A mail centre moves its letter trays in wheeled carts, day and night, between sorting machines and raised transfer places. It wants a driverless, laser-guided stacker truck that drives its forks under a cart, lifts it and carries it off while people walk and work around it. A small firm builds these trucks to order, about 50 a year. Each site has its own routes and signals, so equipment must be easy to reach, change and repair.

The floor is dry indoor concrete. The mail must stay clean. Forks on their way down must never be driven onto an obstacle, and a load must stay up if power fails or a belt, chain or coupling breaks. ISO 3691-4 applies.

Batteries are changed without staff. The station stands beside the truck, can push, pull and lift, and has 24 V chargers.

The maker has welding, machining, sheet metal, painting and assembly, and buys castings, plastics, rubber, gears, drives and electronics from the usual trade suppliers.

| Need | Target or limit |
|---|---|
| Load | 800 kg, 1,200 mm long, centre 600 mm from its near face |
| Free opening under a cart | 550 mm wide, 100 mm high |
| Top of raised forks | at least 1,300 mm |
| Work | 30 loads an hour, up to 100 m of driving for each |
| Time between battery changes | at least 4 h |
| Life | 600,000 loads |
| Length, width, height | at most 2,500, 1,150 and 2,800 mm |
| Turning on the spot | within a radius of 1,800 mm |
| Mass with battery | at most 1,200 kg |
| Floor joints | steps up to 5 mm |
| Exchange station | rollers' tops 163 mm high; magnet centred 440 mm high |

# The design

**Where 800 kg should stand**

The load decides the layout. On a counterbalanced truck its centre would hang some 750 mm ahead of the front axle, a moment of 600 kg·m. At the limit of 1,200 kg, the truck's own centre would have to lie 500 mm behind that axle just to balance. The forks leave only 1,300 mm of body, so there is no reserve.

I put legs under the forks instead. The load's centre comes at x = 746 mm and the load rollers' pivots at x = 740, so the cart stands almost exactly on the rollers and hardly changes the grip of the drive wheel.

The opening is 100 mm high, so forks and legs must share it. Each fork is a channel, 120 × 62 mm, that drops over its leg. Lowered, its top is at 87 mm. The 85 mm rollers look up through windows in it.

With a little of the truck's weight the rollers carry about 9.7 kN. I allow 6 kN on one leg for a cart standing off centre. The leg is a 70 × 60 mm bar of S355: 6 kN × 740 mm over 42,000 mm³ gives 106 MPa at its root. Each pair of rollers hangs in a rocker. One roller can stand 7 mm above the other, so all four stay on the floor at a 5 mm step.

A fork carries 3.92 kN at 654 mm from its root, or 2.57 kN·m. The plain 6 mm channel would see 225 MPa there. Doublers of 10 × 40 mm inside the flanges bring that to 102 MPa. A cart that rests only on its end members is harsher further out: where the doublers end, 1.96 kN × 868 mm gives about 150 MPa, and the roller windows see as much. The forks are welded to a 50 mm heel beam, flame cut from plate.

**Lifting, but never pressing down**

A single-acting hydraulic ram would sink by gravity alone, which suits the obstacle rule. But it brings a pump, hoses and oil above paper mail. I choose a 40 × 10 mm ball screw between two sawn steel channels, hung in taper roller bearings at the mast's head.

Load and carriage weigh about 9.1 kN. The motor gives 5.7 N·m; through a 22:72 belt and the screw, at 86%, that is 10.1 kN at 152 mm/s. The load's moment about the screw, 7.85 kN × 791 mm, is 6.2 kN·m. Mast rollers 450 mm apart turn that into 6.9 kN each, and each upright sees about 45 MPa.

The carriage only lies on the nut, through a gimbal that rocks both ways. If the forks meet something on the way down, the nut runs on alone for up to 35 mm and a switch stops it. The obstacle feels the weight of carriage and cart, not the drive.

A broken belt would cut off the motor's brake, so a second brake of 32 N·m sits on the screw itself. The load asks 9.1 kN × 10 mm / 2π = 14.5 N·m of it, before friction. It drops when the height encoder and the motor's encoder disagree.

Neither brake helps if the ball nut loses its balls. So a steel catch nut, 30 mm high, sits under its flange. Its thread runs clear in the ball track and takes the load only then: three turns, 2 mm deep, see 9.1 kN over 716 mm², or 13 MPa. At a friction of 0.1 the screw then needs 32 N·m to lift the load instead of 16 N·m. The lift controller knows the fault by that current, sets the load down and stops. Half a load would hide it, as it asks 18 N·m there, hardly more than a full one on good balls. So after each battery change the controller also lifts the empty forks: their 1.25 kN should ask 2.2 N·m of the screw, but 4.4 N·m on the catch nut.

**One wheel that drives and steers**

Two driven wheels, steered by their difference in speed, would need swivelling rollers in the legs. An 85 × 48 mm roller sweeps 98 mm before it has any trail, and a fork is 108 mm wide inside. So one drive wheel at the body end turns ±90°, and the truck pivots about its load rollers.

I reckon with about 6 kN on that wheel and 0.5 kN on each of two sprung castors. The 1.8 kW motor gives 130 N·m through 24:1, or 1,130 N at the tread, at 1.5 m/s. A truck at its mass limit, loaded, weighs 2,000 kg and rolls with about 390 N at 2%. The rest accelerates it at 0.37 m/s².

Turning the wheel at a standstill takes roughly 0.7 × 6 kN × 19 mm = 80 N·m. The steering gear motor gives 185 N·m through a pinion of 18 teeth and a gear of 90. The seats that set their 162 mm centres are bored together in a loose plate, which is then dowelled to the chassis, so welding cannot pull them off.

The traction motor turns with the wheel. Its cables leave on the steering axis as one harness, clamped at both ends, with a metre between to take the twist.

**A battery that leaves sideways**

Twelve 2 V cells of 210 Ah hold 5.0 kWh. At the mass limit, rolling takes about 410 W (390 N over 3,000 m an hour, at 80%), lifting 150 W (9.1 kN over 1.37 m, 30 times an hour, at 70%) and electronics 240 W. With 80% of the charge used, that gives 5 h, less what the starts take.

The battery rolls on seven 40 mm rollers with their tops at 163 mm. Two rubber buffers press it back against a latch with 2 × 70 N/mm × 5 mm = 700 N, so it cannot rattle on its contacts. The station pushes it 2 mm further and lifts the latch's pad to free it.

**Fifty a year**

At this number I want shapes that change with a cutting file. Walls, brackets and most of the carriage are laser cut, bent and welded. The chassis plate is flame cut. Turning is left to round pieces such as pins, axles, pillars, gears and housings. Panels are aluminium. The two wings of the hood curve both ways, so they are thermoformed from ABS, each over one male tool. Motors, gearbox, screw, bearings, wheels, sensors and controllers are bought.

The controllers sit on one aluminium plate that is wired on the bench. The lift motor's cables climb one upright, those of the other devices at the mast's head the other. The carriage's cable hangs in a free loop beside the mast.

**Order and access**

The chassis is welded and painted first. Load rollers, castors and battery bay follow, then the drive unit, the electrics and the battery. The screw stands in its foot, the carriage is lowered over it, and the bench-built head slides down on top. The hood and side panels come last. Mast rollers and nut come out through the top, which means taking off the head. That is slow, since the mast has no openings. The brief wants easy repairs, and here that is missed. The buyer must be asked whether this will do; if not, openings that leave the uprights strong enough have to be worked out.

**Stopping for people**

The front scanner hangs behind a steel brow, and the foam bumper stands 71 mm ahead of that. The traction brake holds 12 × 24 = 288 N·m, or 2.5 kN at the tread. From 0.3 m/s, 2,000 kg stops in 36 mm; with 23 mm for switching and reacting that makes 59 mm. It needs a friction of 0.42 under the wheel, which dust could spoil. So where only the bumper or an edge guards people, the safety controller holds the truck to 0.05 m/s: even 1.2 kN, at a friction of 0.2, then stops it in 4 + 2 = 6 mm. In a turn on the spot the bumper's corner moves 1,597 / 1,255 times as far as the drive wheel, or 8 mm. The hollow in the side edges closes by 12 mm at most, less their contact strip, whose thickness must be checked.

**Against the brief**

- Load of 800 kg: to be tested with a proof load. The sums above cover legs, forks, uprights and drives, not every weld and screw; the rest must be worked out first. Sideways stability with the load raised is also to be tested, since the load rollers stand only 370 mm apart and the castors give 8 mm. With raised forks the truck must drive no faster than that test allows.
- Opening: met, 490 mm wide and 87 mm high, where 550 × 100 mm is free. A tilted roller can rise to about 89 mm.
- Raised forks: met, about 1,425 mm where the upper limit switch acts and 1,455 mm at the buffers; 1,300 mm is asked.
- 30 loads an hour: missed. 100 m takes 67 s and a full lift and descent 18 s, which leaves 35 s of each 120 s. At 0.05 m/s a single quarter turn on the spot, 1.97 m at the drive wheel, takes about 40 s. Only a scanner for the near flank can shorten that.
- 4 h on a battery: to be tested; somewhat under 5 h expected.
- 600,000 loads: to be tested. I estimate 1.1 million for the fork roots with an evenly resting cart. End-loaded forks and the ball nut are the doubtful points. If every load rides a full lift and descent, 600,000 make 164 million turns, and the ball nut needs a dynamic rating of 9.1 kN × ∛164 = 50 kN; its supplier must confirm that. The catch nut backs up the ball nut. No weld sees the forks' 150 MPa: the doublers run out 11 mm from the neutral axis, at 150 × 11/43 = 38 MPa, and the windows are cut in plain plate. The notch stress at their corners must be worked out, and the test must then prove them.
- Size: met, 2,243 × 1,008 × 2,510 mm against 2,500 × 1,150 × 2,800 mm.
- Turning: met, 1,597 mm to the bumper's corner, of 1,800 mm allowed.
- Mass: estimated at 900 kg, to be weighed.
- Floor joints: to be tested. The rockers allow 7 mm between paired rollers, but starting with two loaded rollers against a 5 mm step asks 4.85 kN × tan 28° = 2.6 kN, and rolling takes another 0.3 kN. The drive's peak is 2.8 kN, so a loaded truck that stops right at a step may have to back off first. Its control does this by itself: if the scanners show the way free, it backs off 250 mm and takes the step at 0.3 m/s, steered under 15°. At 0.37 m/s² it needs 122 mm to reach that speed, and the first rollers may already stand 100 mm past the step. The truck then brings 90 J, and the step takes 4.85 kN × 5 mm = 24 J.
- Exchange station: both heights met, as the truck's rollers also end at 163 mm and the magnet's plate is centred at 440 mm; the exchange is to be tested.
- Easy repair: missed for mast rollers and ball nut, which come out only with the head off.
- Clean mail: not shown yet. There are no hydraulics, and the gearbox oil sits low and sealed, but the mast tracks are greased and need wiping. A trial must show whether grease reaches the mail; if it does, the mast needs a shield toward the cart.
- Obstacle under the forks, power failure and broken belt: provided for, to be tested.
- ISO 3691-4: to be tested. The weak spot is the near flank, which no scanner sees. There the truck relies on its safety edge. That edge is only 26 mm deep, as it is at the front corners, against the 59 mm of a straight stop from 0.3 m/s, so the truck is held to 0.05 m/s when steered over 15°. To turn faster, it must get a scanner for the near flank. The place of that scanner has to be worked out, as the corner opposite the rear scanner carries one of the station's pads, and so have its fields beside the station.

**Still open**

Not yet in the model that follows:

- Holding up its release: flank scanner, the buyer's answer on the mast.

design.py (build123d, millimetres) builds the pieces and their assembly, and ends with product, the parts list, where each made piece names the folder of its shop programs. Its other words: bodies: what moves as one, the first standing still; joins: how the copies of a body hold; joints: a tree, each at 0 in the pose drawn; stops: copies that meet at the end of a range; couples: gears, screws, belts and cables; rolls: how it runs on the floor; springs: their two ends; cables: drawn only; order: each copy with the way it comes from, and how far; show: about six seconds of the product at work; along: threaded on before the wire is fixed; carries: the load of its use; yearly: how many are made in a year; spec: the ratings, loads, sizes and flows of such a product; drives: what moves each axis; tools: tool points with their payload; unit: two parts of one bought reducer or screw. Part 1 of 6:

FILE: design.py
"""Compact laser-guided stacker: fork-over-leg, steered drive wheel, ball screw lift, battery that rolls out sideways.

x runs along the forks from the root of the legs, the battery bay opens to -y (the near side), z is up from the floor.
The front is the rounded body end, at -x. Flat plates are drawn lying on their own z = 0.
"""

import functools
import math

from build123d import *


# ---------------------------------------------------------------- sizes
# Metric screws
PITCH = {3: 0.5, 4: 0.7, 5: 0.8, 6: 1, 8: 1.25, 10: 1.5}
CLEAR = {3: 3.4, 4: 4.5, 5: 5.5, 6: 6.6, 8: 9, 10: 11}
CAP_HEAD = {3: 5.5, 4: 7, 5: 8.5, 6: 10, 8: 13, 10: 16}
BUTTON_HEAD, FLANGED_HEAD = {4: 7.6, 5: 9.5, 6: 10.5, 8: 14}, {5: 11.8}
SOCKET = {3: 2.5, 4: 3, 5: 4, 6: 5, 8: 6, 10: 8}
LARGE_WASHER, HEAVY_WASHER = {8: (24, 8.4, 2), 10: (30, 10.5, 2.5)}, {8: (21, 8.4, 4)}  # ISO 7093 and DIN 7349: outside, hole, thickness
ROD_THREAD, PILOT_PLAY = 16, 0.04  # depth of blind M8 threads; play of a spigot in its bore
CUP_PRESS, RING_PRESS, BUSH_PRESS = 0.03, 0.01, 0.04  # interference of a tapered bearing's cup, of other bearing rings and of a wrapped bush
PANEL_THREAD, PANEL_HOLE = 22, 22.3  # IEC 60947-5-1 panel hole
SWITCH_THREAD, SENSOR_THREAD = 12, 18  # M12 x 1 and M18 x 1 barrel sensors
SWITCH_REACH, LIFT_OFF_REACH, LATCH_SWITCH_REACH = 15, 25, 40  # from a proximity switch's collar to its face
GROMMET_HOLE, SMALL_GROMMET_HOLE, FLAP_GROMMET_HOLE, GROMMET_WALL = 50, 25, 14, 4

# Base frame and legs
BASE_LOW, BASE_T = 17, 60
BASE_TOP = BASE_LOW + BASE_T
BASE_NOSE, BASE_HALF, BASE_SHOULDER, LEG_ROOT_R = -744, 473, 305, 80
LEG_Y, LEG_W, LEG_BAR_END, LEG_TIP = 185, 70, 634, 865
CHEEK_START, CHEEK_T, LEG_END_T = 488, 12, 15
BASE_WINDOWS = [(-519, 0, 302, 370), (-515, -335, 206, 230), (-515, 335, 206, 230), (-230, 0, 230, 870)]  # x, y, length, width
BASE_WINDOW_R = 35
EARTH_SCREW = (60, 50)  # y and z between the legs; it takes an anti-static strap

# Load rollers
ROLLER_D, ROLLER_W, ROLLER_HUB_D, ROLLER_PITCH = 85, 48, 62, 100
ROCKER_X, ROCKER_Z = 740, ROLLER_D / 2
ROCKER_L, ROCKER_H, ROCKER_T, AXLE_L, AXLE_D = 140, 42, 8, 52, 20
AXLE_SEAT = AXLE_D - 0.01  # h6 in the 6204 bearings
ROCKER_PIN_D, CHEEK_HOLE, BUSH_D = 25, 20, 23
PIN_GROOVE_D, PIN_GROOVE_W = 22, 5.5  # for the set screw
ROCKER_SWING = math.degrees(2 * math.asin((CHEEK_HOLE - CAP_HEAD[8]) / 2 / ROLLER_PITCH))
B6204, B6205 = (20, 47, 14), (25, 52, 15)  # bore, outside, width
SHIM_T, SLEEVE_D, SLEEVE_WALL = 2, 25, 2

# Mast
MAST_DEEP, MAST_TOP = 100, 2080
UPRIGHT_IN, UPRIGHT_W, UPRIGHT_DEEP, UPRIGHT_WALL = 150, 54, 101, 15  # the 71 track of a 70.1 combined mast bearing; it is masked from the coat and greased
UPRIGHT_X, UPRIGHT_FACE = UPRIGHT_DEEP / 2 - MAST_DEEP, UPRIGHT_DEEP - MAST_DEEP
UPRIGHT_OUT, UPRIGHT_L = UPRIGHT_IN + UPRIGHT_W, MAST_TOP - BASE_TOP
LIP_W, LIP_H = 10, 16  # the cable duct on each upright
STRIP_W, STRIP_T, STRIP_LOW = 92, 2, 186
STRIP_SLOT = (70, 90, 1120)  # width, height, z
HEAD_BOLTS = [(x, y) for x in (UPRIGHT_FACE - UPRIGHT_WALL / 2, UPRIGHT_WALL / 2 - MAST_DEEP) for y in (UPRIGHT_IN + 12, UPRIGHT_OUT - UPRIGHT_WALL / 2)]
GUARD_T, GUARD_HALF, GUARD_LOW, GUARD_TOP = 2, 185, 1288, MAST_TOP - 2  # it also shuts the motor cover
GUARD_JOGGLE, LAP_SCREW_YS = (1318, 1338), (-120, 0, 120)  # its foot laps the rear wall and is screwed to it, so no finger reaches the carriage from the body's side
GUARD_SCREWS, GUARD_FOOT_SCREWS = [(170, z) for z in (1360, 1695, 2030)], [(y, 1302) for y in LAP_SCREW_YS]  # y, z
LIMIT_Y, LIMIT_HOLES, LIMIT_SIZE, LIMIT_T = 167, 30, 44, 12
LIMIT_X = UPRIGHT_FACE + LIMIT_T / 2

# Body shell: walls, side frames, battery bay
WALL_T = 5
INNER = BASE_HALF - WALL_T
BAY_FRONT, BAY_REAR = -353, -MAST_DEEP - WALL_T
BAY_X, BAY_W, WALL_FACE = (BAY_FRONT + BAY_REAR) / 2, BAY_REAR - BAY_FRONT, BAY_FRONT - WALL_T
BAY_FLOOR, BAY_ROOF = 111, 1000
FRONT_WALL_TOP, HORN_HALF = 1130, 205
SIDE_EDGE = [(-599, 470, 1500), (-543, 840, 2000), (-489, 1063, 115), (-290, 1287, 145), (-30, 1248), (6, 1131)]  # x, z, radius
SIDE_FRONT, SIDE_REAR = SIDE_EDGE[0][0], SIDE_EDGE[-1][0]
FRAME_WINDOWS = [[(-550, 330, 20), (-410, 330, 20), (-410, 1000, 15), (-452, 1000, 15), (-495, 830, 200), (-550, 470, 200)],
                 [(-340, 1040, 20), (-130, 1040, 20), (-130, 1205, 20), (-280, 1225, 20), (-340, 1160, 20)]]
FAR_FRAME_WINDOW = [(-550, 330, 20), (-410, 330, 20), (-410, 790, 15), (-501, 790, 15), (-550, 470, 200)]  # it ends under the isolator
SHOULDER_T, SHOULDER_IN = 3, 225
SHOULDER = [(-MAST_DEEP, 1252), (-30, 1252), (-10, 1187)]
BOX_T, BOX_LOW, BOX_TOP, BOX_FACE, BOX_HOLE = 5, 32, 322, 4, (-397, 72, 8)  # the hole's y, z and diameter
TAB_W, TAB_L, TAB_T, TAB_HOLE = 25, 45, 8, 30
REAR_WALL_TOPS = (1266, 1280, 1315)  # at the side, at the wing's rim, behind the mast
MAST_WAY, CARRIAGE_WAY, SHOULDER_WAY, POWER_WAY = (340, 1090), (280, 1040), (380, 1165), (440, 760)  # grommets: y, z
REAR_GROMMETS = [(s * y, z) for y, z in (MAST_WAY, CARRIAGE_WAY, SHOULDER_WAY) for s in (-1, 1)]
FRONT_WALL_WINDOWS = [(-195, 920, 310, 320), (195, 990, 310, 180), (0, 1175, 340, 110)]  # y, z, width, height
FRONT_WALL_PORTS = [(-447, 786, 26, 48), (-405, 767, 16, 22), (-407, 347, 14, 22)]  # y, z, width, height
FRONT_WALL_HOLE = (-447, 732, 8)  # y, z, diameter

# Drive unit
STEER_X, STEER_RANGE = -515, 90
WHEEL_D, WHEEL_W, WHEEL_RIM_D, WHEEL_WEB, WHEEL_PCD, WHEEL_SPIGOT = 230, 75, 190, 15, 85, 50
DRIVE_PLATE_Z, DRIVE_PLATE_T, DRIVE_PLATE_HALF, DRIVE_PLATE_FRONT, DRIVE_PLATE_BORE = 283, 20, 212, -654, 185
DRIVE_SEAT, SLEW_PLAY, DRIVE_PLATE_HOLES = 3, 0.1, (210, 210)  # the seats of slewing bearing and pillars are cut together in the loose plate, and set the gears' centres
DRIVE_PLATE_TOP = DRIVE_PLATE_Z + DRIVE_PLATE_T
DRIVE_TOP = DRIVE_PLATE_TOP - DRIVE_SEAT
WEB_Y, WEB_T, BEARER, DRIVE_PLATE_GAP = 196, 12, 30, 8  # the plate is bolted and dowelled to a square bar on each web, and ends short of the front wall
BEARER_XS, BEARER_THREAD, DOWEL_X, DOWEL_D, DOWEL_L = (-105, 0, 105), 20, 35, 8, 30  # from the steering axis; ISO 2338 m6
WEB_TOP, DRIVE_BOLTS, DRIVE_DOWELS = DRIVE_PLATE_Z - BEARER, [(x, s * WEB_Y) for s in (-1, 1) for x in BEARER_XS], [(DOWEL_X, s * WEB_Y) for s in (-1, 1)]
SLEW_BORE, SLEW_RACE, SLEW_D, SLEW_H, SLEW_INNER_PCD, SLEW_OUTER_PCD, SLEW_BOLTS = 115, 177, 240, 28, 139, 217, 8
LAY_Y, HELICAL_RATIO, BEVEL_RATIO = 75, 4, 6
MODULE, GEAR_TEETH, PINION_TEETH, BACKLASH = 3, 90, 18, 0.15
PINION_Y = MODULE * (GEAR_TEETH + PINION_TEETH) / 2
GEAR_Z, GEAR_BOSS_D, GEAR_BOSS, GEAR_FACE, GEAR_SPIGOT, GEAR_SINK_D, GEAR_SINK = DRIVE_TOP + SLEW_H, 172, 5, 28, 4, 15, 9
GEAR_TOP = GEAR_Z + GEAR_BOSS + GEAR_FACE
PINION_Z, PINION_FACE, PINION_HUB_D, PINION_HUB, PINION_BORE = 331, 32, 42, 11, 20
STEER_SHAFT_D, END_GAP = 25, 0.5  # a hub stands proud of its shaft, so that the end screw clamps it on the shoulder
PILLAR_D, PILLAR_L, PILLAR_FOOT, PILLAR_SPIGOT = 22, 76, (20, 4), (14, 6)  # foot and spigot: seat and length
PILLARS = [(x, y) for x in (-65, 65) for y in (142, 190)]
BRIDGE_Z, BRIDGE_T, BRIDGE_PILOT, BRIDGE_HOLES = DRIVE_TOP + PILLAR_L, 10, 50, 74
DOG_R, DOG_ANGLE, DOG_OVERRUN = 122, 30, 10
CASTOR_Y, CASTOR_H, CASTOR_D, CASTOR_TRAIL, CASTOR_PLATE, CASTOR_HOLES = 345, 190, 100, 35, (105, 85), (80, 60)
CASTOR_PIVOT, CASTOR_SWING, CASTOR_SEAT, CASTOR_SPRING = (-32, 85), 7, 112, (35, 25, 45)  # the arm's x and z; the spring's outside, inside and fitted length
CASTOR_SHIM_T = 2  # it sets the castors to 500 N each, which leaves 6 kN on the drive wheel, and comes out as that tyre wears
CASTOR_SPAN, CASTOR_BRIDGE_W, CASTOR_BRIDGE_T = 232, 100, 8

# The motor of traction and lift: 1.8 kW, 5.7 N m at 3000 rpm
MOTOR_FLANGE, MOTOR_FLANGE_T, MOTOR_HOLES, MOTOR_PILOT, MOTOR_D, MOTOR_L = 120, 12, 92, 80, 112, 170
MOTOR_SHAFT_D, MOTOR_SHAFT_L, MOTOR_KEY_AT, BRAKE_D, BRAKE_L, ENCODER_D, ENCODER_L = 19, 75, 54, 103, 43, 58, 28
MOTOR_JOURNAL, MOTOR_SHOULDER, MOTOR_END_GAP = 25, 33, 2  # only its flange seats the traction motor: the shaft's shoulder and end stand clear of the gearbox's input
KEY_L, SCREW_KEY_L = 32, 50  # DIN 6885 A
TERMINAL_BOX, TERMINAL_BOX_HALF, TERMINAL_BOX_ZS, TERMINAL_BOX_HOLES = 82, 32, (90, 150), (105, 135)  # its reach from the axis, and heights over the flange

# The traction motor's harness: two clips hold it on the steering axis and two on the front wall; the metre between them hangs over a guide, so a full lock twists it 90 degrees a metre
HARNESS_D, HARNESS_R, HARNESS_CLIP = 25, 100, (30.6, 15, 2.2, 24, 31)  # its bends; the clip's outside, band, legs, and reach of screw and legs, DIN 3016
HARNESS_STAND = HARNESS_CLIP[0] / 2 + 0.2
HARNESS_T, HARNESS_BRACKET_ZS, HARNESS_CLIP_ZS = 5, (93, 240, 295, 357), (314, 344)  # foot, bends and top of the bracket, and its clips, over the motor's flange
HARNESS_EYE, HARNESS_EYE_D, HARNESS_FOOT, HARNESS_FOOT_SCREWS = (-533, 112, 835), 74, (840, 890, 42), [(142, 852), (142, 878)]  # the guide: low, top and length of its foot; y and z
HARNESS_DROP, HARNESS_LOW, HARNESS_WALL_Y, HARNESS_WALL_ZS, HARNESS_LANE = (-555, 260), 400, 380, (560, 595), 655
HARNESS_WALL_SCREWS = [(HARNESS_WALL_Y - HARNESS_CLIP[3], z) for z in HARNESS_WALL_ZS]

# Lift
SCREW_X, SCREW_D, SCREW_LEAD, THREAD_LOW = -45, 40, 10, 215
LIFT_DOWN, LIFT_UP = -308, 1060
NUT_D, NUT_L, NUT_FLANGE_D, NUT_FLANGE_T, NUT_FLATS, NUT_PCD = 63, 93, 93, 14, 70, 78  # DIN 69051
NUT_ANGLES = (15, 45, 135, 165, 195, 225, 315, 345)
CATCH_NUT_H = 30  # three turns; the ball nut's flange presses on it, so its screws do not carry the load
GIMBAL_L, GIMBAL_W, GIMBAL_T, LAND_W, LAND_H = 96, 140, 25, 4, 1
NUT_PIN_D, NUT_PIN_ANGLES, NUT_FLOAT = 14, (45, 225), 2  # the carriage only lies on the nut, which finds its own line; two pins keep it from turning
LOST_MOTION, LIFT_OFF_SWITCH = 35, (25, -58)  # if the forks meet anything on their way down, the nut runs on alone and this switch stops it
FREE_ZONE = (36, 8)  # diameter and depth of the pocket round that switch's head, which is flush with the nut plate and 1 from the gimbal
HEAD_T = 20
HEAD_TOP = MAST_TOP + HEAD_T
HOUSING_D, HOUSING_LOW, HOUSING_FLANGE_D, HOUSING_FLANGE_T, HOUSING_PCD = 100, 2022, 140, 12, 120
TAPER_BORE, TAPER_D, TAPER_T, TAPER_CUP = 30, 62, 21.25, 17  # 32206 B, steep enough for the lift's pure thrust
TAPER_SEATS, HOUSING_WAIST = (2056, 2078), 56
LIP_LEAD = (0.7, 2)  # the chamfer that takes a seal's lip onto its ring
SEAL_RING_D, SEAL_RING_L, SHAFT_SEAL_W, NIPPLE_Z, NIPPLE_THREAD = 35, 13, 7, sum(TAPER_SEATS) / 2, 8
NIPPLE_D, NIPPLE_DEEP, NIPPLE_AF, NIPPLE_BODY, NIPPLE_HEAD = 6, 5.5, 7, 3, 6.5  # DIN 71412 A
SCREW_SHOULDER, LOCK_NUT_Z = TAPER_SEATS[0] - TAPER_T - SEAL_RING_L, TAPER_SEATS[1] + TAPER_T + SEAL_RING_L
LOCK_NUT_D, LOCK_NUT_H, SCREW_END_D, SCREW_END_THREAD = 45, 9, 25, 22  # KMK 6
FOOT_D, FOOT_H, FOOT_PCD, FOOT_SEAT, FOOT_BORE, FOOT_BEARING_Z = 88, 53, 70, 24, 44, 111  # the bearing floats 5 over the floor of its seat
CIRCLIP_GROOVE, CIRCLIP_T = 23.9, 1.2  # DIN 471
BELT_PITCH, BELT_W, BELT_TEETH, BELT_BACK, BELT_LAND, SMALL_TEETH, LARGE_TEETH = 8, 20, 85, 1.55, 0.69, 22, 72  # HTD 8M
BELT_TOOTH = [(2.7, 0), (2.2, 1.55), (1.65, 2.6), (0.9, 3.15)]  # half width, depth
PULLEY_HUB, PULLEY_FACE, PULLEY_RIM, BELT_TAKE_UP = 8, 22, 1.5, 6
PULLEY_Z, PULLEY_W = MAST_TOP + MOTOR_SHOULDER, PULLEY_FACE + 2 * PULLEY_RIM
PULLEY_RECESS, PULLEY_RECESS_D, SCREW_HUB_D, SCREW_HUB_TOP = 9, 156, 48, 2151  # the large pulley reaches down round the lock nut over the bearing housing
SCREW_BRAKE_D, SCREW_BRAKE_L, SCREW_BRAKE_PCD, SCREW_BRAKE_DISC, SCREW_BRAKE_HUB = 148, 54.9, 132, 10, (42, 25)
BRAKE_PILLAR_D, BRAKE_PILLAR_L, BRAKE_PILLARS, BRAKE_PLATE_T = 16, 41, (160, 170), 9.8
BRAKE_PLATE_Z, BRAKE_HUB_TOP = HEAD_TOP + BRAKE_PILLAR_L, SCREW_HUB_TOP + SCREW_BRAKE_HUB[1]
HEIGHT_ENCODER, HEIGHT_CASE, HEIGHT_WIRE = (12, 126), (92, 44, 70), (0, 115)
BUFFER_D, BUFFER_H, BUFFER_Y = 30, 20, 133
FLAG_X, FLAG_Z, FLAG_W, FLAG_H, FLAG_T = 13, 795, 20, 60, 8  # 30 before the buffers it passes 3 from a switch: the lower one slows the lift, the upper one is its final limit
LIMIT_ZS = (FLAG_Z + LIFT_DOWN, FLAG_Z + LIFT_UP)

# Mast head
CAP_HALF, CAP_FACE, CAP_R, CAP_CORNER, CAP_BACK, CAP_BACK_HALF = 225, 70, 35, -305, -345, 70
CAP_T, CAP_LOW, CAP_TOP, CAP_LID_T = 2, HEAD_TOP, 2222, 3
CAP_SCREW_XS, LAMP_X, LAMP_Z, LAMP_D = (-99, 13), -46, 2154, 68
CAP_DRAIN, MOTOR_COVER_DRAIN, DRAIN_D = (-10, 2106), (-114, 1829), 5  # x and z of the weep hole in each side
HEAD_DUCT_SLOT, HEAD_CABLE_HOLE = (-50, 192, 60, 48), (-185, 130, 84)  # x, y and sizes
PEDESTAL_X, PEDESTAL_D, PEDESTAL_WALL, PEDESTAL_L, PEDESTAL_NOTCH, NOTCH_BEARING = -266, 146, 3, 146, (28, 20), -45
FLANGE_D, FLANGE_T, NAV_PLATE_D, NAV_PLATE_T, NAV_PCD, NAV_HOLES, NAV_CABLE_X = 180, 10, 178, 6, 162, 76, 62
NAV_Z = CAP_TOP + PEDESTAL_L + FLANGE_T + NAV_PLATE_T
SPOT_Z, SPOT_TILT = 2185, 36
MOTOR_COVER = [(-102, 200), (-213, 200), (-268, 145)]  # half the plan
MOTOR_COVER_T, MOTOR_COVER_LOW, MOTOR_COVER_TOP, MOTOR_COVER_ZS = 2, 1822, 2076, (1857, 2048)
MAST_BOX = (-270, 150)

# Carriage and forks, at the height as drawn
FORK_TOP, FORK_W, FORK_H, FORK_T, FORK_R = 395, 120, 62, 6, 10
FORK_LOW, FORK_TAPER, FORK_END, FORK_NOSE_W, FORK_NOSE_H, FORK_NOSE_T = FORK_TOP - FORK_H, 1150, 1374, 56, 46, 8
FORK_WINDOW = (648, 832, 74)  # it keeps clear of the bends
FORK_HOLE_XS, TIP_HOLE_XS, FORK_HOLE_Z = (373, 436, 1136), (1292, 1342), 364
FORK_RISE = (1250, 1320)
CARRIAGE_FACE, CARRIAGE_HALF, CARRIAGE_TOP, CARRIAGE_T, CARRIAGE_R, CARRIAGE_LIP, CARRIAGE_NOTCH = 98, 322, 1004, 6, 8, 36, 24
CARRIAGE_HOLES = [(137, 934, 22), (95, 848, 30), (95, 798, 30), (7, 770, 26), (18, 970, 8), (-285, 679, 8), (-235, 666, 8), (-288, 440, 8)]  # y, z, diameter
CARRIAGE_BOLT_ZS = (490, 845)
CARRIAGE_BOLTS = [(s * LEG_Y + d, z) for s in (-1, 1) for d in (-37, 37) for z in CARRIAGE_BOLT_ZS]
SHANK_W, SHANK_DEEP, SHANK_TOP, SHANK_KNEE, SHANK_SNIPE = 40, 48, 972, 898, 20  # a shank is welded to the carriage plate alone; it only stands on the fork's thin top, and its snipe clears the root weld
FORK_HEEL, WELD_ROOM = CARRIAGE_FACE - CARRIAGE_T, 8  # the forks pass through the carriage plate to the heel beam; a fillet 6 high and 18 long all round fills the room
HEEL_T, HEEL_HALF, HEEL_TOP, HEEL_DIP, HEEL_ARCH, HEEL_THREAD = 50, 265, 510, (118, 440), (100, 400), 16  # dip and arch: half width and z; they leave a tie between the forks
HEEL_JIG_HOLES = [(s * LEG_Y, HEEL_TOP - 25) for s in (-1, 1)]  # they hold the beam on the mill and in the welding jig
DOUBLER_T, DOUBLER_H, DOUBLER_L, DOUBLER_TAPER, DOUBLER_TOE = 10, 40, 416, 100, 8  # inside the forks' flanges; they run out at the neutral axis
DOUBLER_X = FORK_HEEL - 30  # they begin in the heel beam's notches, clear of the legs' curved roots
FORK_LEAD_IN = 3  # a fork clears its leg's cheeks by 7 a side, and this chamfer inside its flanges catches 3 more
TIP_CABLE_D, GROOVE_W, GROOVE_DEEP, GROOVE_DROP, GROOVE_RUN_OUT = 3, 4, 3.2, 19.5, 16  # the tip sensor's cable is potted in a groove at the neutral axis, where it passes the cheeks
GROOVE_XS = (CHEEK_START - 5, LEG_TIP + 20)
ROOT_BEVEL = 5  # round the heel beam's notches: the forks' roots are welded right through from inside, ground flush, and capped with the fillet; its toes and those at the roller plates' feet are ground
YOKE_T, YOKE_HALF, YOKE_TOP, YOKE_WINDOW = 10, 255, 915, (0, 715, 236, 310)
HEEL_X, YOKE_X = FORK_HEEL - HEEL_T, FORK_HEEL - YOKE_T
ROLLER_PLATE_Y, ROLLER_PLATE_T, ROLLER_PLATE_FRONT = 130, 15, -88
ROLLER_PLATE_LOW, ROLLER_PLATE_TOP = BASE_TOP + BUFFER_H - LIFT_DOWN, MAST_TOP - BUFFER_H - LIFT_UP
SCREW_RELIEF_L, SCREW_RELIEF_DEEP = 70, 15  # in a roller plate's edge: plate and welds keep clear of the carriage screw and its thread in the yoke
MAST_ROLLER_ZS, MAST_ROLLER_D, MAST_ROLLER_W, MAST_ROLLER_OUT, STUB_D, STUB_CAP_D, STUB_CAP_T = (455, 905), 70.1, 28, 28, 25, 40, 8
MAST_SIDE_PLAY = 0.5  # at each web
NUT_PLATE_Z, NUT_PLATE_T, NUT_PLATE_FRONT = 700, 25, -93
NUT_Z, NUT_PLATE_TOP, NUT_PIN_L = NUT_PLATE_Z - GIMBAL_T, NUT_PLATE_Z + NUT_PLATE_T, GIMBAL_T + NUT_PLATE_T + LOST_MOTION
CARRIAGE_BOX = (-210, 680)  # y, z
LOOP_D, LOOP_POST_L, LOOP_POSTS = 8, 20, [(-275, 980), (-HEEL_HALF, 620)]  # the hanging cable, and y and z of its posts on the rear wall and on the yoke
YOKE_EAR = (30, 40)  # it carries that post, so the cable hangs beside the heel beam
P_CLIP = P_CLIP_D, P_CLIP_W, P_CLIP_T, P_CLIP_HOLE, P_CLIP_END = 12.6, 12, 1.6, 12, 18
FLAP_X, FLAP_Z, FLAP_SWING, FLAP_L, FLAP_W, FLAP_T, FLAP_FACE, FLAP_TAIL = 118, 640, 18, 270, 80, 2, 24, 26
FLAP_PIN_D, FLAP_PIN_L, CLIP_GROOVE_D, CLIP_GROOVE_W = 10, 88, 8, 1.05  # DIN 6799 8
FLAP_BRACKET_W, FLAP_BRACKET_T, FLAP_BRACKET_DEEP, FLAP_BRACKET_ZS, FLAP_SCREWS = 75, 3, 30, (622, 722), [(-16, 702), (16, 702)]
FLAP_HOLE_DROPS = (28, 169)
FLAP_SWITCH_X, FLAP_SWITCH_Z, FLAP_SWITCH_GAP, FLAP_CABLE_Y = 128, 490, 2.5, -26  # it looks sideways at the flap's flange, and sees the load 35 before the shanks
SWITCH_BRACKET_T, SWITCH_BRACKET_LOW, SWITCH_BRACKET_HALF, SWITCH_BRACKET_SCREWS = 4, 403, 16, [(0, 415), (0, 460)]
SPRING_WIRE, SPRING_R, SPRING_COILS, SPRING_PITCH, SPRING_REACH, SPRING_PRELOAD = 2.5, 8, 10, 3, 40, 100

# Battery, its bed and its latch
BED_W, BED_T, BED_H, BED_START, BED_END = 216, 4, 46, -470, 420
BAY_ROLLER_D, BAY_ROLLER_Z, BAY_ROLLER_YS = 40, 143, [-448 + 140 * k for k in range(7)]
BED_SCREW_YS = (-238, 42, 322)
BED_COVER_L, BED_COVER_T = 92, 2  # it shuts the bed between the first two rollers
TRAY_LOW, TRAY_TOP, TRAY_START, TRAY_L, TRAY_W, TRAY_T, TRAY_SIDE_T = BAY_ROLLER_Z + BAY_ROLLER_D / 2, 690, -365, 794, 200, 6, 3
TRAY_END, HOOD_TOP, HOOD_WINDOW = TRAY_START + TRAY_L, 820, (120, 46, 778)  # width, height, z
CELLS, CELL_W, CELL_PITCH, CELL_H, POLE_X, POLE_H = 12, 198, 65, 490, 55, 14  # DIN cells
BAIL_Y, BAIL_W, BAIL_T, BAIL_TOP = -290, 50, 5, 850
HANDLE_Z, HANDLE_SPAN, HANDLE_OUT, HANDLE_D, HANDLE_R = 257, 170, 44, 12, 20
GRAB_Z, GRAB_SIZE, GRAB_HOLES, GRAB_T = 440, (100, 76), (70, 42), 6
GRAB_PIN_Z, GRAB_PIN_X, CHARGE_Z, CHARGE_X = 389, 20, 625, 21
DOCK_Z, DOCK_SIZE, DOCK_HOLES, DOCK_PLATE_H, PLUG_DEEP, DOCK_TERMINAL = 620, (160, 70), (140, 50), 140, 9, 12
CONTACT_X, CONTACT_D, CONTACT_BARREL_D, CONTACT_BARREL_L = 30, 36, 26, 9  # the socket's sprung contacts run in barrels behind it
DOCK_SHIM_T, DOCK_SHIMS = 1, 3  # with the bail on the latch's tooth, none to six shims set the contacts 10 into their stroke of 16
DOCK_PACK = DOCK_SHIMS * DOCK_SHIM_T
SOCKET_DEEP = INNER - WALL_T - DOCK_PACK - TRAY_END - PLUG_DEEP
BATTERY_STOP_Z, BATTERY_STOP_T, BATTERY_STOP_H, BATTERY_BUFFER_X = 420, 12, 40, 60
BATTERY_BUFFER_FREE, BATTERY_BUFFER_SQUEEZE, BATTERY_BUFFER_PRESS = 30, 5, 0.3  # washers set the squeeze of two buffers, whose 700 N hold the bail on the tooth; drawn as fitted
GUIDE_Z, GUIDE_T, GUIDE_H, GUIDE_YS = 260, 20, 20, (-270, 70, 280)
GUIDE_START, GUIDE_NOSE, GUIDE_LEAD = -465, 2, 15  # the lead-in begins at the bay's mouth; its angle
LATCH_Y, LATCH_Z, LATCH_LIFT = 240, BAIL_TOP, 3  # the pivot is level with the bail, so the battery's push does not lift the latch
LATCH_T, LATCH_H, LATCH_BAR, LATCH_HUB, LATCH_TOOTH, LATCH_ROD_D, LATCH_REST_Y = 12, 40, 30, 24, 17, 20, -440
LATCH_TAIL, LATCH_TAIL_W, LATCH_TAIL_H = 180, 30, 113  # the tail stands 2 under its switch while the latch is shut
LATCH_ROD_L, LATCH_SIDE_PLAY, PIN_PLAY = BAY_W + 2 * WALL_T + 1, 1, 0.3  # the rods go through both walls from outside
LATCH_PAD_W, LATCH_PAD_T, LATCH_PAD_LOW, LATCH_PAD_TOP = 94, 10, 27, 135

# Covers
PANEL_T, PANEL_LOW, OPENING, NOTCH = 3, 50, (BAY_FRONT, -112, 119, 885), (-292, -170, 990)
PANEL_FACE = BASE_HALF + PANEL_T
PANEL_SCREWS, BOX_SCREWS = [(-584, 90), (-584, 258)], [(-14, 110), (-14, 284)]
PANEL_PORTS = [(-402, 198, 26), (-78, 567, 28), (-86, 82, 16), (-324, 1202, 6), (-432, 430, 6)]  # x, z, diameter
BAY_PLATE, BAY_PLATE_T, BAY_PLATE_SLOT = (-387, -76, 1132), 3, (-306, 1008, 10, 28)
BAY_PLATE_SCREWS = [(x, z) for x in (-372, -93) for z in (914, 1073)]
LATCH_L = (LATCH_Y + PANEL_FACE + BAY_PLATE_T + LATCH_PAD_TOP * math.sin(math.radians(LATCH_LIFT))) / math.cos(math.radians(LATCH_LIFT))
PAD_XS, PAD_Z, PAD_SIZE, PAD_HOLES = (-378, -92), 260, (40, 66, 6), 40
MARKER_X, MARKER_Z, STOP_X, STOP_Y, AERIAL_Y, SOUNDER = -505, 428, -66, 424, 330, (-300, 1172)
SEAL_W, CREST_SEAL, SEAL_TONGUE = 10, 6, ((-422, 1160), 132, 16, 49)  # where the side seal is wider: middle, length, width and slope
SEAL_T, SEAL_LAP, SEAL_SQUEEZE = 8, 6, 2.1  # foam; the side seal runs on under the panel's rim
WING_RIM, WING_WALL, WING_FOOT, WING_LAP, WING_CORNER, CHEEK_SHEET = 222, 4, 282, 34, 10, 5
TRIM = 0.1  # what the trimmed edges of a wing may stand proud
WING_Y = INNER - TRIM
WING_DEEP = WING_Y - WING_RIM - TRIM
WING = [  # x and z at the side panel, x and z at the crest, width and fullness of the round between them, and the straight share that gives the draft
    (-611, 200, -694, 150, 105, 2.0, 0.2), (-611, 290, -694, 290, 105, 2.0, 0.2), (-608, 440, -694, 440, 135, 1.9, 0.2), (-582, 660, -692, 660, 200, 1.7, 0.15),
    (-547, 865, -688, 865, 250, 1.6, 0.1), (-511, 1022, -680, 1040, 260, 1.5, 0.1), (-484, 1087, -661, 1112, 260, 1.5, 0.1), (-441, 1136, -612, 1165, 260, 1.5, 0.1),
    (-353, 1237, -500, 1277, 260, 1.5, 0.1), (-316, 1268, -462, 1304, 260, 1.5, 0.15), (-279, 1283, -415, 1316, 260, 1.5, 0.35), (-235, 1288, -345, 1315, 260, 1.5, 0.8),
    (-170, 1281, -220, 1301, 260, 1.5, 1), (-105, 1271, -115, 1286, 260, 1.5, 1), (-40, 1261, -10, 1270, 260, 1.5, 1)]
WING_DEPTHS = (0, 5, 12, 22, 35, 52, 72, 95, 120, 145, 170, 195, 220, 245, 270, 295)
WING_SCREWS = [(-581, 330), (-543, 720), (-479, 1020), (-362, 1180), (-160, 1248)]
COVER_T, COVER_R, COVER_HALF, COVER_TAB_Y = 2, 16, WING_RIM - CHEEK_SHEET - 1, 180
COVER = [(-687, 283), (-658, 312), (-658, 1070), (-450, 1283), (-320, 1283), (BAY_REAR - COVER_T, 1250)]  # the centre cover from the side
COVER_TAIL_TOP, COVER_TAIL_SCREWS = 1285, [(y, 1276) for y in LAP_SCREW_YS]  # its tail is bent up and screwed to the rear wall
RIB_T, EDGE_RIB_H, EDGE_RIB_Y, CROSS_RIB_H, RIB_SET_BACK = 4, 30, 208, 25, 20  # a frame of ribs is stitch welded inside it, short of its first and last bend
CROSS_RIB_ZS, CROSS_RIB_ALONG_TAIL = (400, 650, 915, 1005), 100  # two of them flank the buttons
SCREEN_SIZE, SCREEN_CUT, SCREEN_HOLES = (250, 190), (216, 156), (234, 174)
FRONT_BUTTONS_Z, FRONT_BUTTON_PITCH, KEY_SWITCH_Z, VENT_YS, VENT_ZS, VENT_SIZE = 960, 110, 870, (-115, 0, 115), range(430, 620, 26), (95, 8)
SKIRT_FACE, SKIRT_R, SKIRT_T, SKIRT_TOP, SKIRT_Z = -689, 85, 2, 280, 125
SKIRT_WINDOW = [(50, 0), (50, 21), (42, 73), (53, 73), (53, 173)]  # half width, height; no finger passes the front scanner
PLINTH_FACE, PLINTH_HALF, PLINTH_T, PLINTH_LOW, PLINTH_BACK = -749, 477, 2, 50, -672
PLINTH_TOP = BASE_TOP + PLINTH_T
PLINTH_SCREWS = [(-720, -250), (-720, 250)]
RAIL_T, RAIL_LOW, RAIL_TOP, RAIL_END, RAIL_LUG_XS, RAIL_LUG = 5, 20, 49, 4, (-566, -28), (18, 24)
RAIL_FACE = BASE_HALF + RAIL_T
STAY_T, STAY_H, STAY_L = 10, 30, BASE_HALF - BASE_SHOULDER  # behind the far rail's end
BUMPER_Z, BUMPER_H, BUMPER_DEEP, SIDE_RAIL_XS, FRONT_RAIL_YS = 34, 26, 26, (-540, -340, -130), (-400, 0, 400)
EDGE_WAY_D, EDGE_BOOT_L, SIDE_EDGE_WAY_X, FRONT_EDGE_WAY_Y = 10, 15, -455, -120  # the bumpers are safety edges; their leads go in through rail and base in moulded boots
NOSE_DEEP, NOSE_HALF = 90, 150

# Electrics
SCANNER_SIZE, SCANNER_H, SCANNER_HOLES = 102, 152, 70
FRONT_SCANNER_X, FRONT_SCANNER_Z = -710, 240  # it hangs behind a steel brow and scans 127 over the floor
BROW_T, BROW_LOW, BROW_ZS, BROW = 4, 160, (178, 222), [(SKIRT_FACE, -212), (SKIRT_FACE, -172), (-764, -70)]  # half the plan
REAR_SCANNER, SHELF_CABLE_X = (-2, 400, 216), -76
ISOLATOR, ISOLATOR_SIZE, ISOLATOR_T, ISOLATOR_HOLES, ISOLATOR_D, ISOLATOR_DEEP = (-460, 860), 70, 4, 54, 52, 55  # on the far side
DEVICE_T, DEVICE_HALF, DEVICE_LOW, DEVICE_TOP = 8, 400, 720, 1120
DEVICE_X = WALL_FACE - DEVICE_T
DEVICE_SCREWS = [(y, z) for y in (-375, 0, 375) for z in (905, 1104)]
POWER_Z, LOGIC_Z = 800, 1010
FUSE_Y, CONTACTOR_YS, TRACTION_Y, LIFT_Y, STEERING_Y = 350, (272, 165), 15, -170, -328
LARGE_CASE, SMALL_CASE, CONTACTOR_CASE, FUSE_CASE = (180, 140, 60), (130, 100, 45), (84, 70, 60), (64, 110, 30)  # width, height, depth
RAIL_Y, DIN_L, SAFETY_Y, CONVERTER_Y, TERMINALS_Y = -200, 340, -130, -245, -320
BOARD_Y, BOARD_SIZE, BOARD_HOLES, BOARD_T, BOARD_STAND = 190, (160, 100), (150, 90), 1.6, 10
COMPUTER_Y, RADIO_Y, BUFFER_PACK_Y = 0, 160, -170
COMPUTER_CASE, RADIO_CASE, BUFFER_CASE, JUNCTION_CASE = (220, 170, 70), (130, 80, 35), (190, 130, 100), (76, 60, 22)
CASE_FOOT_T, CASE_FOOT_W, PORT_PITCH, PORT_H = 4, 16, 24, 10
JUNCTION_PORTS = [(x, y) for x in (-11, 11) for y in (-19, 0, 19)]
BOARD_ROWS = {40: ("mast", "lower limit", "computer", "carriage", "latch", "sounder", "lift brake"),
              -40: ("far marker", "far dog", "traction brake", "controllers", "near dog", "near marker", "supply")}
BOARD_PLUGS = {name: (19 * (k - 3), y) for y, names in BOARD_ROWS.items() for k, name in enumerate(names)}

# The ways that a piece's own +z can point; on upright faces its +y is up
UP, DOWN = Location(), Rot(180, 0, 0)
REAR, FRONT = Plane.YZ.location, Plane((0, 0, 0), (0, -1, 0), (-1, 0, 0)).location
NEAR, FAR = Plane.XZ.location, Plane((0, 0, 0), (-1, 0, 0), (0, 1, 0)).location
SIDES, OUTWARD = (-1, 1), {-1: NEAR, 1: FAR}
ON_BASE = (Align.CENTER, Align.CENTER, Align.MIN)


# ---------------------------------------------------------------- features that many pieces share
def at(x, y, z, way=UP):
    return Pos(x, y, z) * way


def spread(place, points, z=0):
    return [place * Pos(x, y, z) for x, y in points]


def polar(radius, degrees):
    return radius * math.cos(math.radians(degrees)), radius * math.sin(math.radians(degrees))


def ring_of(pcd, count, first=0):
    return [polar(pcd / 2, first + 360 * k / count) for k in range(count)]


def grid(dx, dy, x=0, y=0):
    return [(x + i * dx / 2, y + j * dy / 2) for i in SIDES for j in SIDES]


def both_sides(half):
    """The corners of one half, followed by their mirror images across the x axis."""
    return [*half, *[(c[0], -c[1], *c[2:]) for c in reversed(half)]]


def outline(corners):
    """A face through corners (x, y) or (x, y, radius)."""
    if sum(a[0] * b[1] - a[1] * b[0] for a, b in zip(corners, [*corners[1:], corners[0]])) < 0:
        corners = corners[::-1]
    face = Face(Wire.make_polygon([c[:2] for c in corners]))
    for x, y, radius in (c for c in corners if len(c) == 3):
        face = face.fillet_2d(radius, [face.vertices().sort_by_distance((x, y, 0))[0]])
    return face


def headings(line):
    """For each corner of a line, the ways in which it is reached and left."""
    ways = [(Vector(b) - Vector(a)).normalized() for a, b in zip(line, line[1:])]
    return list(zip([ways[0], *ways], [*ways, ways[-1]]))


def left_of(line, t):
    return [tuple(Vector(p) + Vector(-u.Y - v.Y, u.X + v.X) * (t / (1 + u.dot(v))))[:2] for p, (u, v) in zip(line, headings(line))]


def folded(line, t, r):
    """The section of a sheet t thick that lies left of line and is bent to the inside radius r at each corner."""
    here, there = [], []
    for p, q, (u, v) in zip(line, left_of(line, t), headings(line)):
        turn = u.cross(v).Z
        here.append((*p, r + t * (turn > 0)) if abs(turn) > 1e-6 else p)
        there.append((*q, r + t * (turn < 0)) if abs(turn) > 1e-6 else q)
    return outline(here + there[::-1])


def flange(a, b, height, t, r):
    """A flange that is bent down from the edge a to b of a sheet whose top is z = 0; the sheet lies left of the edge."""
    run = Vector(b) - Vector(a)
    plane = Plane(Vector(a), Vector(run.Y, -run.X, 0), -run)
    return Solid.extrude(plane * folded([(r + t, -height), (r + t, 0), (-t, 0)], t, r), run)


def cut_circles(points, d):
    with Locations(*points):
        Circle(d / 2, mode=Mode.SUBTRACT)


def cut_windows(windows, radius):
    for x, y, length, width in windows:
        with Locations((x, y)):
            RectangleRounded(length, width, radius, mode=Mode.SUBTRACT)


def turned(profile):
    """A solid of revolution about z from its corners (radius, z)."""
    return Solid.revolve(Plane.XZ * outline(profile), 360, Axis.Z)


def drill(places, d, depth):
    with Locations(*places):
        Cylinder(d / 2, depth, align=(Align.CENTER, Align.CENTER, Align.MAX), mode=Mode.SUBTRACT)


def tap(places, d, depth):
    """Blind threads; the core hole runs three pitches deeper and ends in the drill's point."""
    core, floor = round(d - PITCH[d], 1) / 2, depth + 3 * PITCH[d]
    with Locations(*places):
        add(turned([(0, 0), (d / 2, 0), (d / 2, -depth), (core, -depth), (core, -floor), (0, -floor - 0.6 * core)]), mode=Mode.SUBTRACT)


def countersink(places, d, depth):
    """For ISO 10642 heads."""
    with Locations(*places):
        add(turned([(0, 0), (1.12 * d, 0), (CLEAR[d] / 2, CLEAR[d] / 2 - 1.12 * d), (CLEAR[d] / 2, -depth), (0, -depth)]), mode=Mode.SUBTRACT)


def post(d, z0, z1, x=0, y=0, mode=Mode.ADD):
    with Locations((x, y, z0)):
        Cylinder(d / 2, z1 - z0, align=ON_BASE, mode=mode)


def block(x0, x1, y0, y1, z0, z1, mode=Mode.ADD):
    with Locations((x0, y0, z0)):
        Box(x1 - x0, y1 - y0, z1 - z0, align=Align.MIN, mode=mode)


def key_seat(shaft_d, width, deep, z, length=KEY_L):
    """The pocket of a DIN 6885 A key, on the +x side of a shaft along z."""
    with Locations(at(shaft_d / 2 - deep, 0, z, REAR)):
        add(parallel_key(width, 2 * deep, length), mode=Mode.SUBTRACT)


def spur_outline(teeth):
    """Involute teeth of 20 degrees, one of them on +x."""
    pitch_r = MODULE * teeth / 2
    base_r, tip_r, root_r = pitch_r * math.cos(math.radians(20)), pitch_r + MODULE, pitch_r - 1.25 * MODULE
    involute = lambda r: math.tan(a := math.acos(min(base_r / r, 1))) - a
    half = lambda r: math.degrees((math.pi * MODULE / 2 - BACKLASH) / (2 * pitch_r) + involute(pitch_r) - involute(r))
    foot_r, edges = max(base_r, root_r), []
    for k in range(teeth):
        point = lambda r, side, k=k: polar(r, 360 * k / teeth + side * half(r))
        edges += [Edge.make_three_point_arc(point(foot_r, side), point((foot_r + tip_r) / 2, side), point(tip_r, side)) for side in SIDES]
        edges += [Edge.make_line(point(root_r, side), point(foot_r, side)) for side in SIDES if foot_r > root_r]
        edges.append(Edge.make_three_point_arc(point(tip_r, -1), point(tip_r, 0), point(tip_r, 1)))
        edges.append(Edge.make_three_point_arc(point(root_r, 1), polar(root_r, 360 * (k + 0.5) / teeth), point(root_r, -1, k + 1)))
    return Face(Wire(edges))


def belt_lean(centres):
    return math.asin((LARGE_R - SMALL_R) / centres)


def belt_centres():
    """The distance of the pulleys at which the belt is taut."""
    c = BELT_PITCH * BELT_TEETH / 4
    for _ in range(20):
        a = belt_lean(c)
        c = (BELT_PITCH * BELT_TEETH - SMALL_R * (math.pi - 2 * a) - LARGE_R * (math.pi + 2 * a)) / (2 * math.cos(a))
    return c


def case_holes(case, x=0, y=0):
    return grid(case[0] - CASE_FOOT_W, case[1] - CASE_FOOT_W, x, y)


SMALL_R, LARGE_R = (teeth * BELT_PITCH / (2 * math.pi) for teeth in (SMALL_TEETH, LARGE_TEETH))
BELT_CENTRES = belt_centres()
LIFT_MOTOR_X = SCREW_X - BELT_CENTRES
POWER_CASES = [(FUSE_CASE, FUSE_Y), *[(CONTACTOR_CASE, y) for y in CONTACTOR_YS], (LARGE_CASE, TRACTION_Y), (LARGE_CASE, LIFT_Y), (SMALL_CASE, STEERING_Y)]
POWER_HOLES = [p for case, y in POWER_CASES for p in case_holes(case, y, POWER_Z)]
ROOF_HOLES = [p for case, y in ((COMPUTER_CASE, COMPUTER_Y), (RADIO_CASE, RADIO_Y), (BUFFER_CASE, BUFFER_PACK_Y)) for p in case_holes(case, 0, y)]
DIN_HOLES = [(RAIL_Y + s * (DIN_L / 2 - 8), LOGIC_Z) for s in SIDES]
LATCH_RODS = [(LATCH_Y, LATCH_Z), (LATCH_REST_Y, LATCH_Z + LATCH_BAR - LATCH_ROD_D / 2)]
STEER_SWITCH, STEER_STOP = polar(DOG_R, STEER_RANGE + DOG_ANGLE), polar(DOG_R, STEER_RANGE + DOG_ANGLE + DOG_OVERRUN)
DOGS = [polar(DOG_R, s * DOG_ANGLE) for s in SIDES]
SCREEN_MIDDLE, SCREEN_SLOPE = (Vector(COVER[2]) + Vector(COVER[3])) / 2, (Vector(COVER[3]) - Vector(COVER[2])).normalized()
SCREEN_PLACE = Plane((SCREEN_MIDDLE.X, 0, SCREEN_MIDDLE.Y), (0, -1, 0), (-SCREEN_SLOPE.Y, 0, SCREEN_SLOPE.X)).location
COVER_FRONT, COVER_TOP, TAIL_SLOPE = COVER[1][0], COVER[3][1], (Vector(COVER[5]) - Vector(COVER[4])).normalized()
COVER_RUN = [(COVER_FRONT, COVER[1][1] + RIB_SET_BACK), *COVER[2:5], tuple(Vector(COVER[5]) - TAIL_SLOPE * RIB_SET_BACK)[:2]]
COVER_SCREW_PLACES = [p for s in SIDES for p in (at(COVER_FRONT, s * COVER_TAB_Y, DRIVE_PLATE_TOP + TAB_HOLE, FRONT), at(WALL_FACE - TAB_HOLE, s * COVER_TAB_Y, COVER_TOP))]
FRONT_BUTTON_PLACES = [at(COVER_FRONT, k * FRONT_BUTTON_PITCH, FRONT_BUTTONS_Z, FRONT) for k in (-1, 0, 1)]

KEY_SWITCH_PLACE = at(COVER_FRONT, 0, KEY_SWITCH_Z, FRONT)
TERMINAL_BOX_PLACES = [at(TERMINAL_BOX, 0, z, REAR) for z in TERMINAL_BOX_HOLES]
HARNESS_CLIP_PLACES = [at(HARNESS_STAND, -HARNESS_CLIP[3], z, FRONT) for z in HARNESS_CLIP_ZS]
NUT_PINS, BRAKE_SCREWS = [polar(NUT_PCD / 2, a) for a in NUT_PIN_ANGLES], ring_of(SCREW_BRAKE_PCD, 3, 30)


# ---------------------------------------------------------------- chassis weldment
def make_base_frame():
    leg_in, leg_out = LEG_Y - LEG_W / 2, LEG_Y + LEG_W / 2
    with BuildPart() as base:
        with BuildSketch():
            add(outline(both_sides([(BASE_NOSE, BASE_HALF, 6), (-MAST_DEEP, BASE_HALF), (-MAST_DEEP, BASE_SHOULDER), (0, BASE_SHOULDER), (0, leg_out, LEG_ROOT_R),
                                    (LEG_BAR_END, leg_out), (LEG_BAR_END, leg_in), (0, leg_in, LEG_ROOT_R)])))
            cut_windows(BASE_WINDOWS, BASE_WINDOW_R)
        extrude(amount=BASE_T)
        tap([at(x, y, BASE_T) for x, y in PLINTH_SCREWS], 6, 16)
        tap([at(SCREW_X + x, y, BASE_T) for x, y in ring_of(FOOT_PCD, 4, 45)], 6, 16)
        tap([at(SCREW_X, s * BUFFER_Y, BASE_T) for s in SIDES] + [at(0, EARTH_SCREW[0], EARTH_SCREW[1] - BASE_LOW, REAR)], 8, 20)
        tap([at(x, s * BASE_HALF, BUMPER_Z - BASE_LOW, OUTWARD[s]) for x in SIDE_RAIL_XS for s in SIDES], 6, 14)
        tap([at(BASE_NOSE, y, BUMPER_Z - BASE_LOW, FRONT) for y in FRONT_RAIL_YS], 6, 16)
        drill([at(SIDE_EDGE_WAY_X, s * BASE_HALF, BUMPER_Z - BASE_LOW, OUTWARD[s]) for s in SIDES], EDGE_WAY_D, BASE_HALF - CASTOR_Y)
        drill([at(BASE_NOSE, FRONT_EDGE_WAY_Y, BUMPER_Z - BASE_LOW, FRONT)], EDGE_WAY_D, STEER_X - BASE_NOSE)
    return base.part


def make_roller_cheek():
    """Its origin is the rocker's pivot."""
    with BuildPart() as cheek:
        with BuildSketch():
            with Locations((CHEEK_START - ROCKER_X, BASE_LOW - ROCKER_Z)):
                Rectangle(LEG_TIP - CHEEK_START, BASE_T, align=Align.MIN)
            cut_circles([(0, 0)], ROCKER_PIN_D)
            cut_circles([(s * ROLLER_PITCH / 2, 0) for s in SIDES], CHEEK_HOLE)
        extrude(amount=CHEEK_T)
        drill([at(0, BASE_TOP - ROCKER_Z, CHEEK_T / 2, FAR)], 5, BASE_TOP - ROCKER_Z)  # set screw on the pin
    return cheek.part


def make_rail_stay():
    with BuildPart() as stay:
        Box(STAY_T, STAY_H, STAY_L, align=ON_BASE)
    return stay.part


def make_leg_end():
    with BuildPart() as end:
        Box(LEG_W, BASE_T, LEG_END_T, align=(Align.CENTER, Align.MIN, Align.MIN))
    return end.part


def upright(side):
    """A channel that opens toward the middle of the mast; its back lies on y = 0."""
    with BuildPart() as channel:
        with BuildSketch():
            with Locations((0, -side * UPRIGHT_W / 2)):
                Rectangle(UPRIGHT_DEEP, UPRIGHT_W)
            with Locations((0, -side * (UPRIGHT_W / 2 + UPRIGHT_WALL))):
                Rectangle(UPRIGHT_DEEP - 2 * UPRIGHT_WALL, UPRIGHT_W, mode=Mode.SUBTRACT)
        extrude(amount=UPRIGHT_L)
        tap([at(x - UPRIGHT_X, side * (y - UPRIGHT_OUT), UPRIGHT_L) for x, y in HEAD_BOLTS], 8, 20)
        tap([at(-UPRIGHT_DEEP / 2, side * (y - UPRIGHT_OUT), z - BASE_TOP, FRONT) for y, z in GUARD_SCREWS], 5, 9)
        if side > 0:
            tap([at(UPRIGHT_DEEP / 2, LIMIT_Y - UPRIGHT_OUT, z + s * LIMIT_HOLES / 2 - BASE_TOP, REAR) for z in LIMIT_ZS for s in SIDES], 4, 9)
    return channel.part


def make_near_upright():
    return upright(-1)


def make_far_upright():
    return upright(1)


def make_duct_lip():
    with BuildPart() as lip:
        Box(LIP_W, LIP_H, UPRIGHT_L, align=ON_BASE)
    return lip.part


def make_rear_wall():
    side, rim, middle = REAR_WALL_TOPS
    half = [(INNER, BASE_TOP), (INNER, side), (WING_RIM - CHEEK_SHEET, rim), (UPRIGHT_OUT, rim), (UPRIGHT_OUT, middle)]
    with BuildPart() as wall:
        with BuildSketch():
            add(outline(half + [(-y, z) for y, z in reversed(half)]))
            cut_circles(REAR_GROMMETS, GROMMET_HOLE)
            cut_circles([SOUNDER], PANEL_HOLE)
            cut_circles(LOOP_POSTS[:1] + GUARD_FOOT_SCREWS + COVER_TAIL_SCREWS, 5)
            cut_circles(LATCH_RODS, LATCH_ROD_D + PIN_PLAY)
            cut_circles([(y, GUIDE_Z) for y in GUIDE_YS], CLEAR[6])
        extrude(amount=WALL_T)
    return wall.part


def make_front_wall():
    half = [(INNER, BASE_TOP), (INNER, FRONT_WALL_TOP), (HORN_HALF, FRONT_WALL_TOP, 20), (HORN_HALF, COVER_TOP - COVER_T)]
    with BuildPart() as wall:
        with BuildSketch():
            add(outline(half + [(-y, *rest) for y, *rest in reversed(half)]))
            cut_windows(FRONT_WALL_WINDOWS, 20)
            cut_windows(FRONT_WALL_PORTS, 5)
            cut_circles([FRONT_WALL_HOLE[:2]], FRONT_WALL_HOLE[2])
            cut_circles([POWER_WAY], GROMMET_HOLE)
            cut_circles(LATCH_RODS, LATCH_ROD_D + PIN_PLAY)
            cut_circles([(y, GUIDE_Z) for y in GUIDE_YS], CLEAR[6])
            cut_circles(DEVICE_SCREWS, 5)
            cut_circles(HARNESS_WALL_SCREWS, 6)
        extrude(amount=WALL_T)
    return wall.part


def panel_outline():
    return outline([(SIDE_FRONT, PANEL_LOW), *SIDE_EDGE, (SIDE_REAR, PANEL_LOW)])


@functools.cache
def seal_band():
    """The strip along the panel's edge that the side seal takes."""
    edge = panel_outline().outer_wire()
    return (Face(edge.offset_2d(SEAL_W)) - Face(edge.offset_2d(-SEAL_LAP))) & outline([(BASE_NOSE, WING_FOOT), (BAY_REAR, WING_FOOT), (BAY_REAR, MAST_TOP), (BASE_NOSE, MAST_TOP)])


def side_frame(side):
    band = seal_band()
    with BuildPart() as frame:
        with BuildSketch():
            add(outline([(SIDE_FRONT, BASE_TOP), *SIDE_EDGE, (SIDE_REAR, BOX_TOP), (-MAST_DEEP, BOX_TOP), (-MAST_DEEP, BASE_TOP)]))
            cut_windows([(BAY_X, (BAY_FLOOR + BAY_ROOF) / 2, BAY_W, BAY_ROOF - BAY_FLOOR)], 3)
            add([outline(window) for window in (FRAME_WINDOWS[0] if side < 0 else FAR_FRAME_WINDOW, FRAME_WINDOWS[1])], mode=Mode.SUBTRACT)
            add(band, mode=Mode.SUBTRACT)
            cut_circles(PANEL_SCREWS + BAY_PLATE_SCREWS, 5)
            if side < 0:
                cut_circles([(x, z) for x, z, d in PANEL_PORTS[:2]], 14)
                cut_circles([(x, PAD_Z + s * PAD_HOLES / 2) for x in PAD_XS[:1] for s in SIDES], 5)
            else:
                cut_circles([ISOLATOR], ISOLATOR_D + 1)
                cut_circles(grid(ISOLATOR_HOLES, ISOLATOR_HOLES, *ISOLATOR), 5)
        extrude(amount=WALL_T)
        countersink([at(x, z, WALL_T) if side < 0 else at(x, z, 0, DOWN) for x, z in WING_SCREWS], 4, WALL_T)
    return frame.part


def make_near_frame():
    return side_frame(-1)


def make_far_frame():
    return side_frame(1)


def make_bay_floor():
    with BuildPart() as floor:
        with BuildSketch():
            Rectangle(BAY_W, 2 * INNER)
            cut_circles([(0, y) for y in BED_SCREW_YS], 5)
        extrude(amount=WALL_T)
    return floor.part


def make_bay_roof():
    with BuildPart() as roof:
        with BuildSketch():
            Rectangle(BAY_W, 2 * INNER)
            cut_circles(ROOF_HOLES, 5)
            cut_circles([(0, LATCH_Y + LATCH_TAIL)], SWITCH_THREAD)
        extrude(amount=WALL_T)
    return roof.part


def cut_dock_holes():
    cut_circles(grid(*DOCK_HOLES), CLEAR[5])
    cut_circles([(s * CONTACT_X, 0) for s in SIDES], CONTACT_BARREL_D + 2)


def make_dock_plate():
    with BuildPart() as plate:
        with BuildSketch():
            Rectangle(BAY_W, DOCK_PLATE_H)
            cut_dock_holes()
        extrude(amount=WALL_T)
    return plate.part


def make_dock_shim():
    with BuildPart() as shim:
        with BuildSketch():
            RectangleRounded(*DOCK_SIZE, 6)
            cut_dock_holes()
        extrude(amount=DOCK_SHIM_T)
    return shim.part


def make_battery_stop():
    with BuildPart() as bar:
        Box(BAY_W, BATTERY_STOP_H, BATTERY_STOP_T, align=ON_BASE)
        drill([at(s * BATTERY_BUFFER_X, 0, BATTERY_STOP_T) for s in SIDES], 8, BATTERY_STOP_T)
    return bar.part


def make_drive_web():
    front = SKIRT_FACE + SKIRT_T
    with BuildPart() as web:
        with BuildSketch():
            add(outline([(WALL_FACE, BASE_TOP), (WALL_FACE, WEB_TOP), (front, WEB_TOP, 10), (front, BASE_TOP + 20), (PLINTH_BACK + 6, BASE_TOP + 8), (PLINTH_BACK + 6, BASE_TOP)]))
            cut_windows([(STEER_X, (BASE_TOP + WEB_TOP) / 2, 190, 110)], 30)
        extrude(amount=WEB_T)
        tap([at(front, z, WEB_T / 2, FRONT) for z in (SKIRT_Z, *BROW_ZS)], 6, 16)
    return web.part


def make_drive_bearer():
    """Its origin is on its top, abreast of the steering axis; it is welded to its web while the drive plate is bolted to it."""
    with BuildPart() as bar:
        block(DRIVE_PLATE_FRONT - STEER_X, WALL_FACE - STEER_X, -BEARER / 2, BEARER / 2, -BEARER, 0)
        tap([at(x, 0, 0) for x in BEARER_XS], 10, BEARER_THREAD)
        drill([at(DOWEL_X, 0, 0)], DOWEL_D, BEARER)
    return bar.part
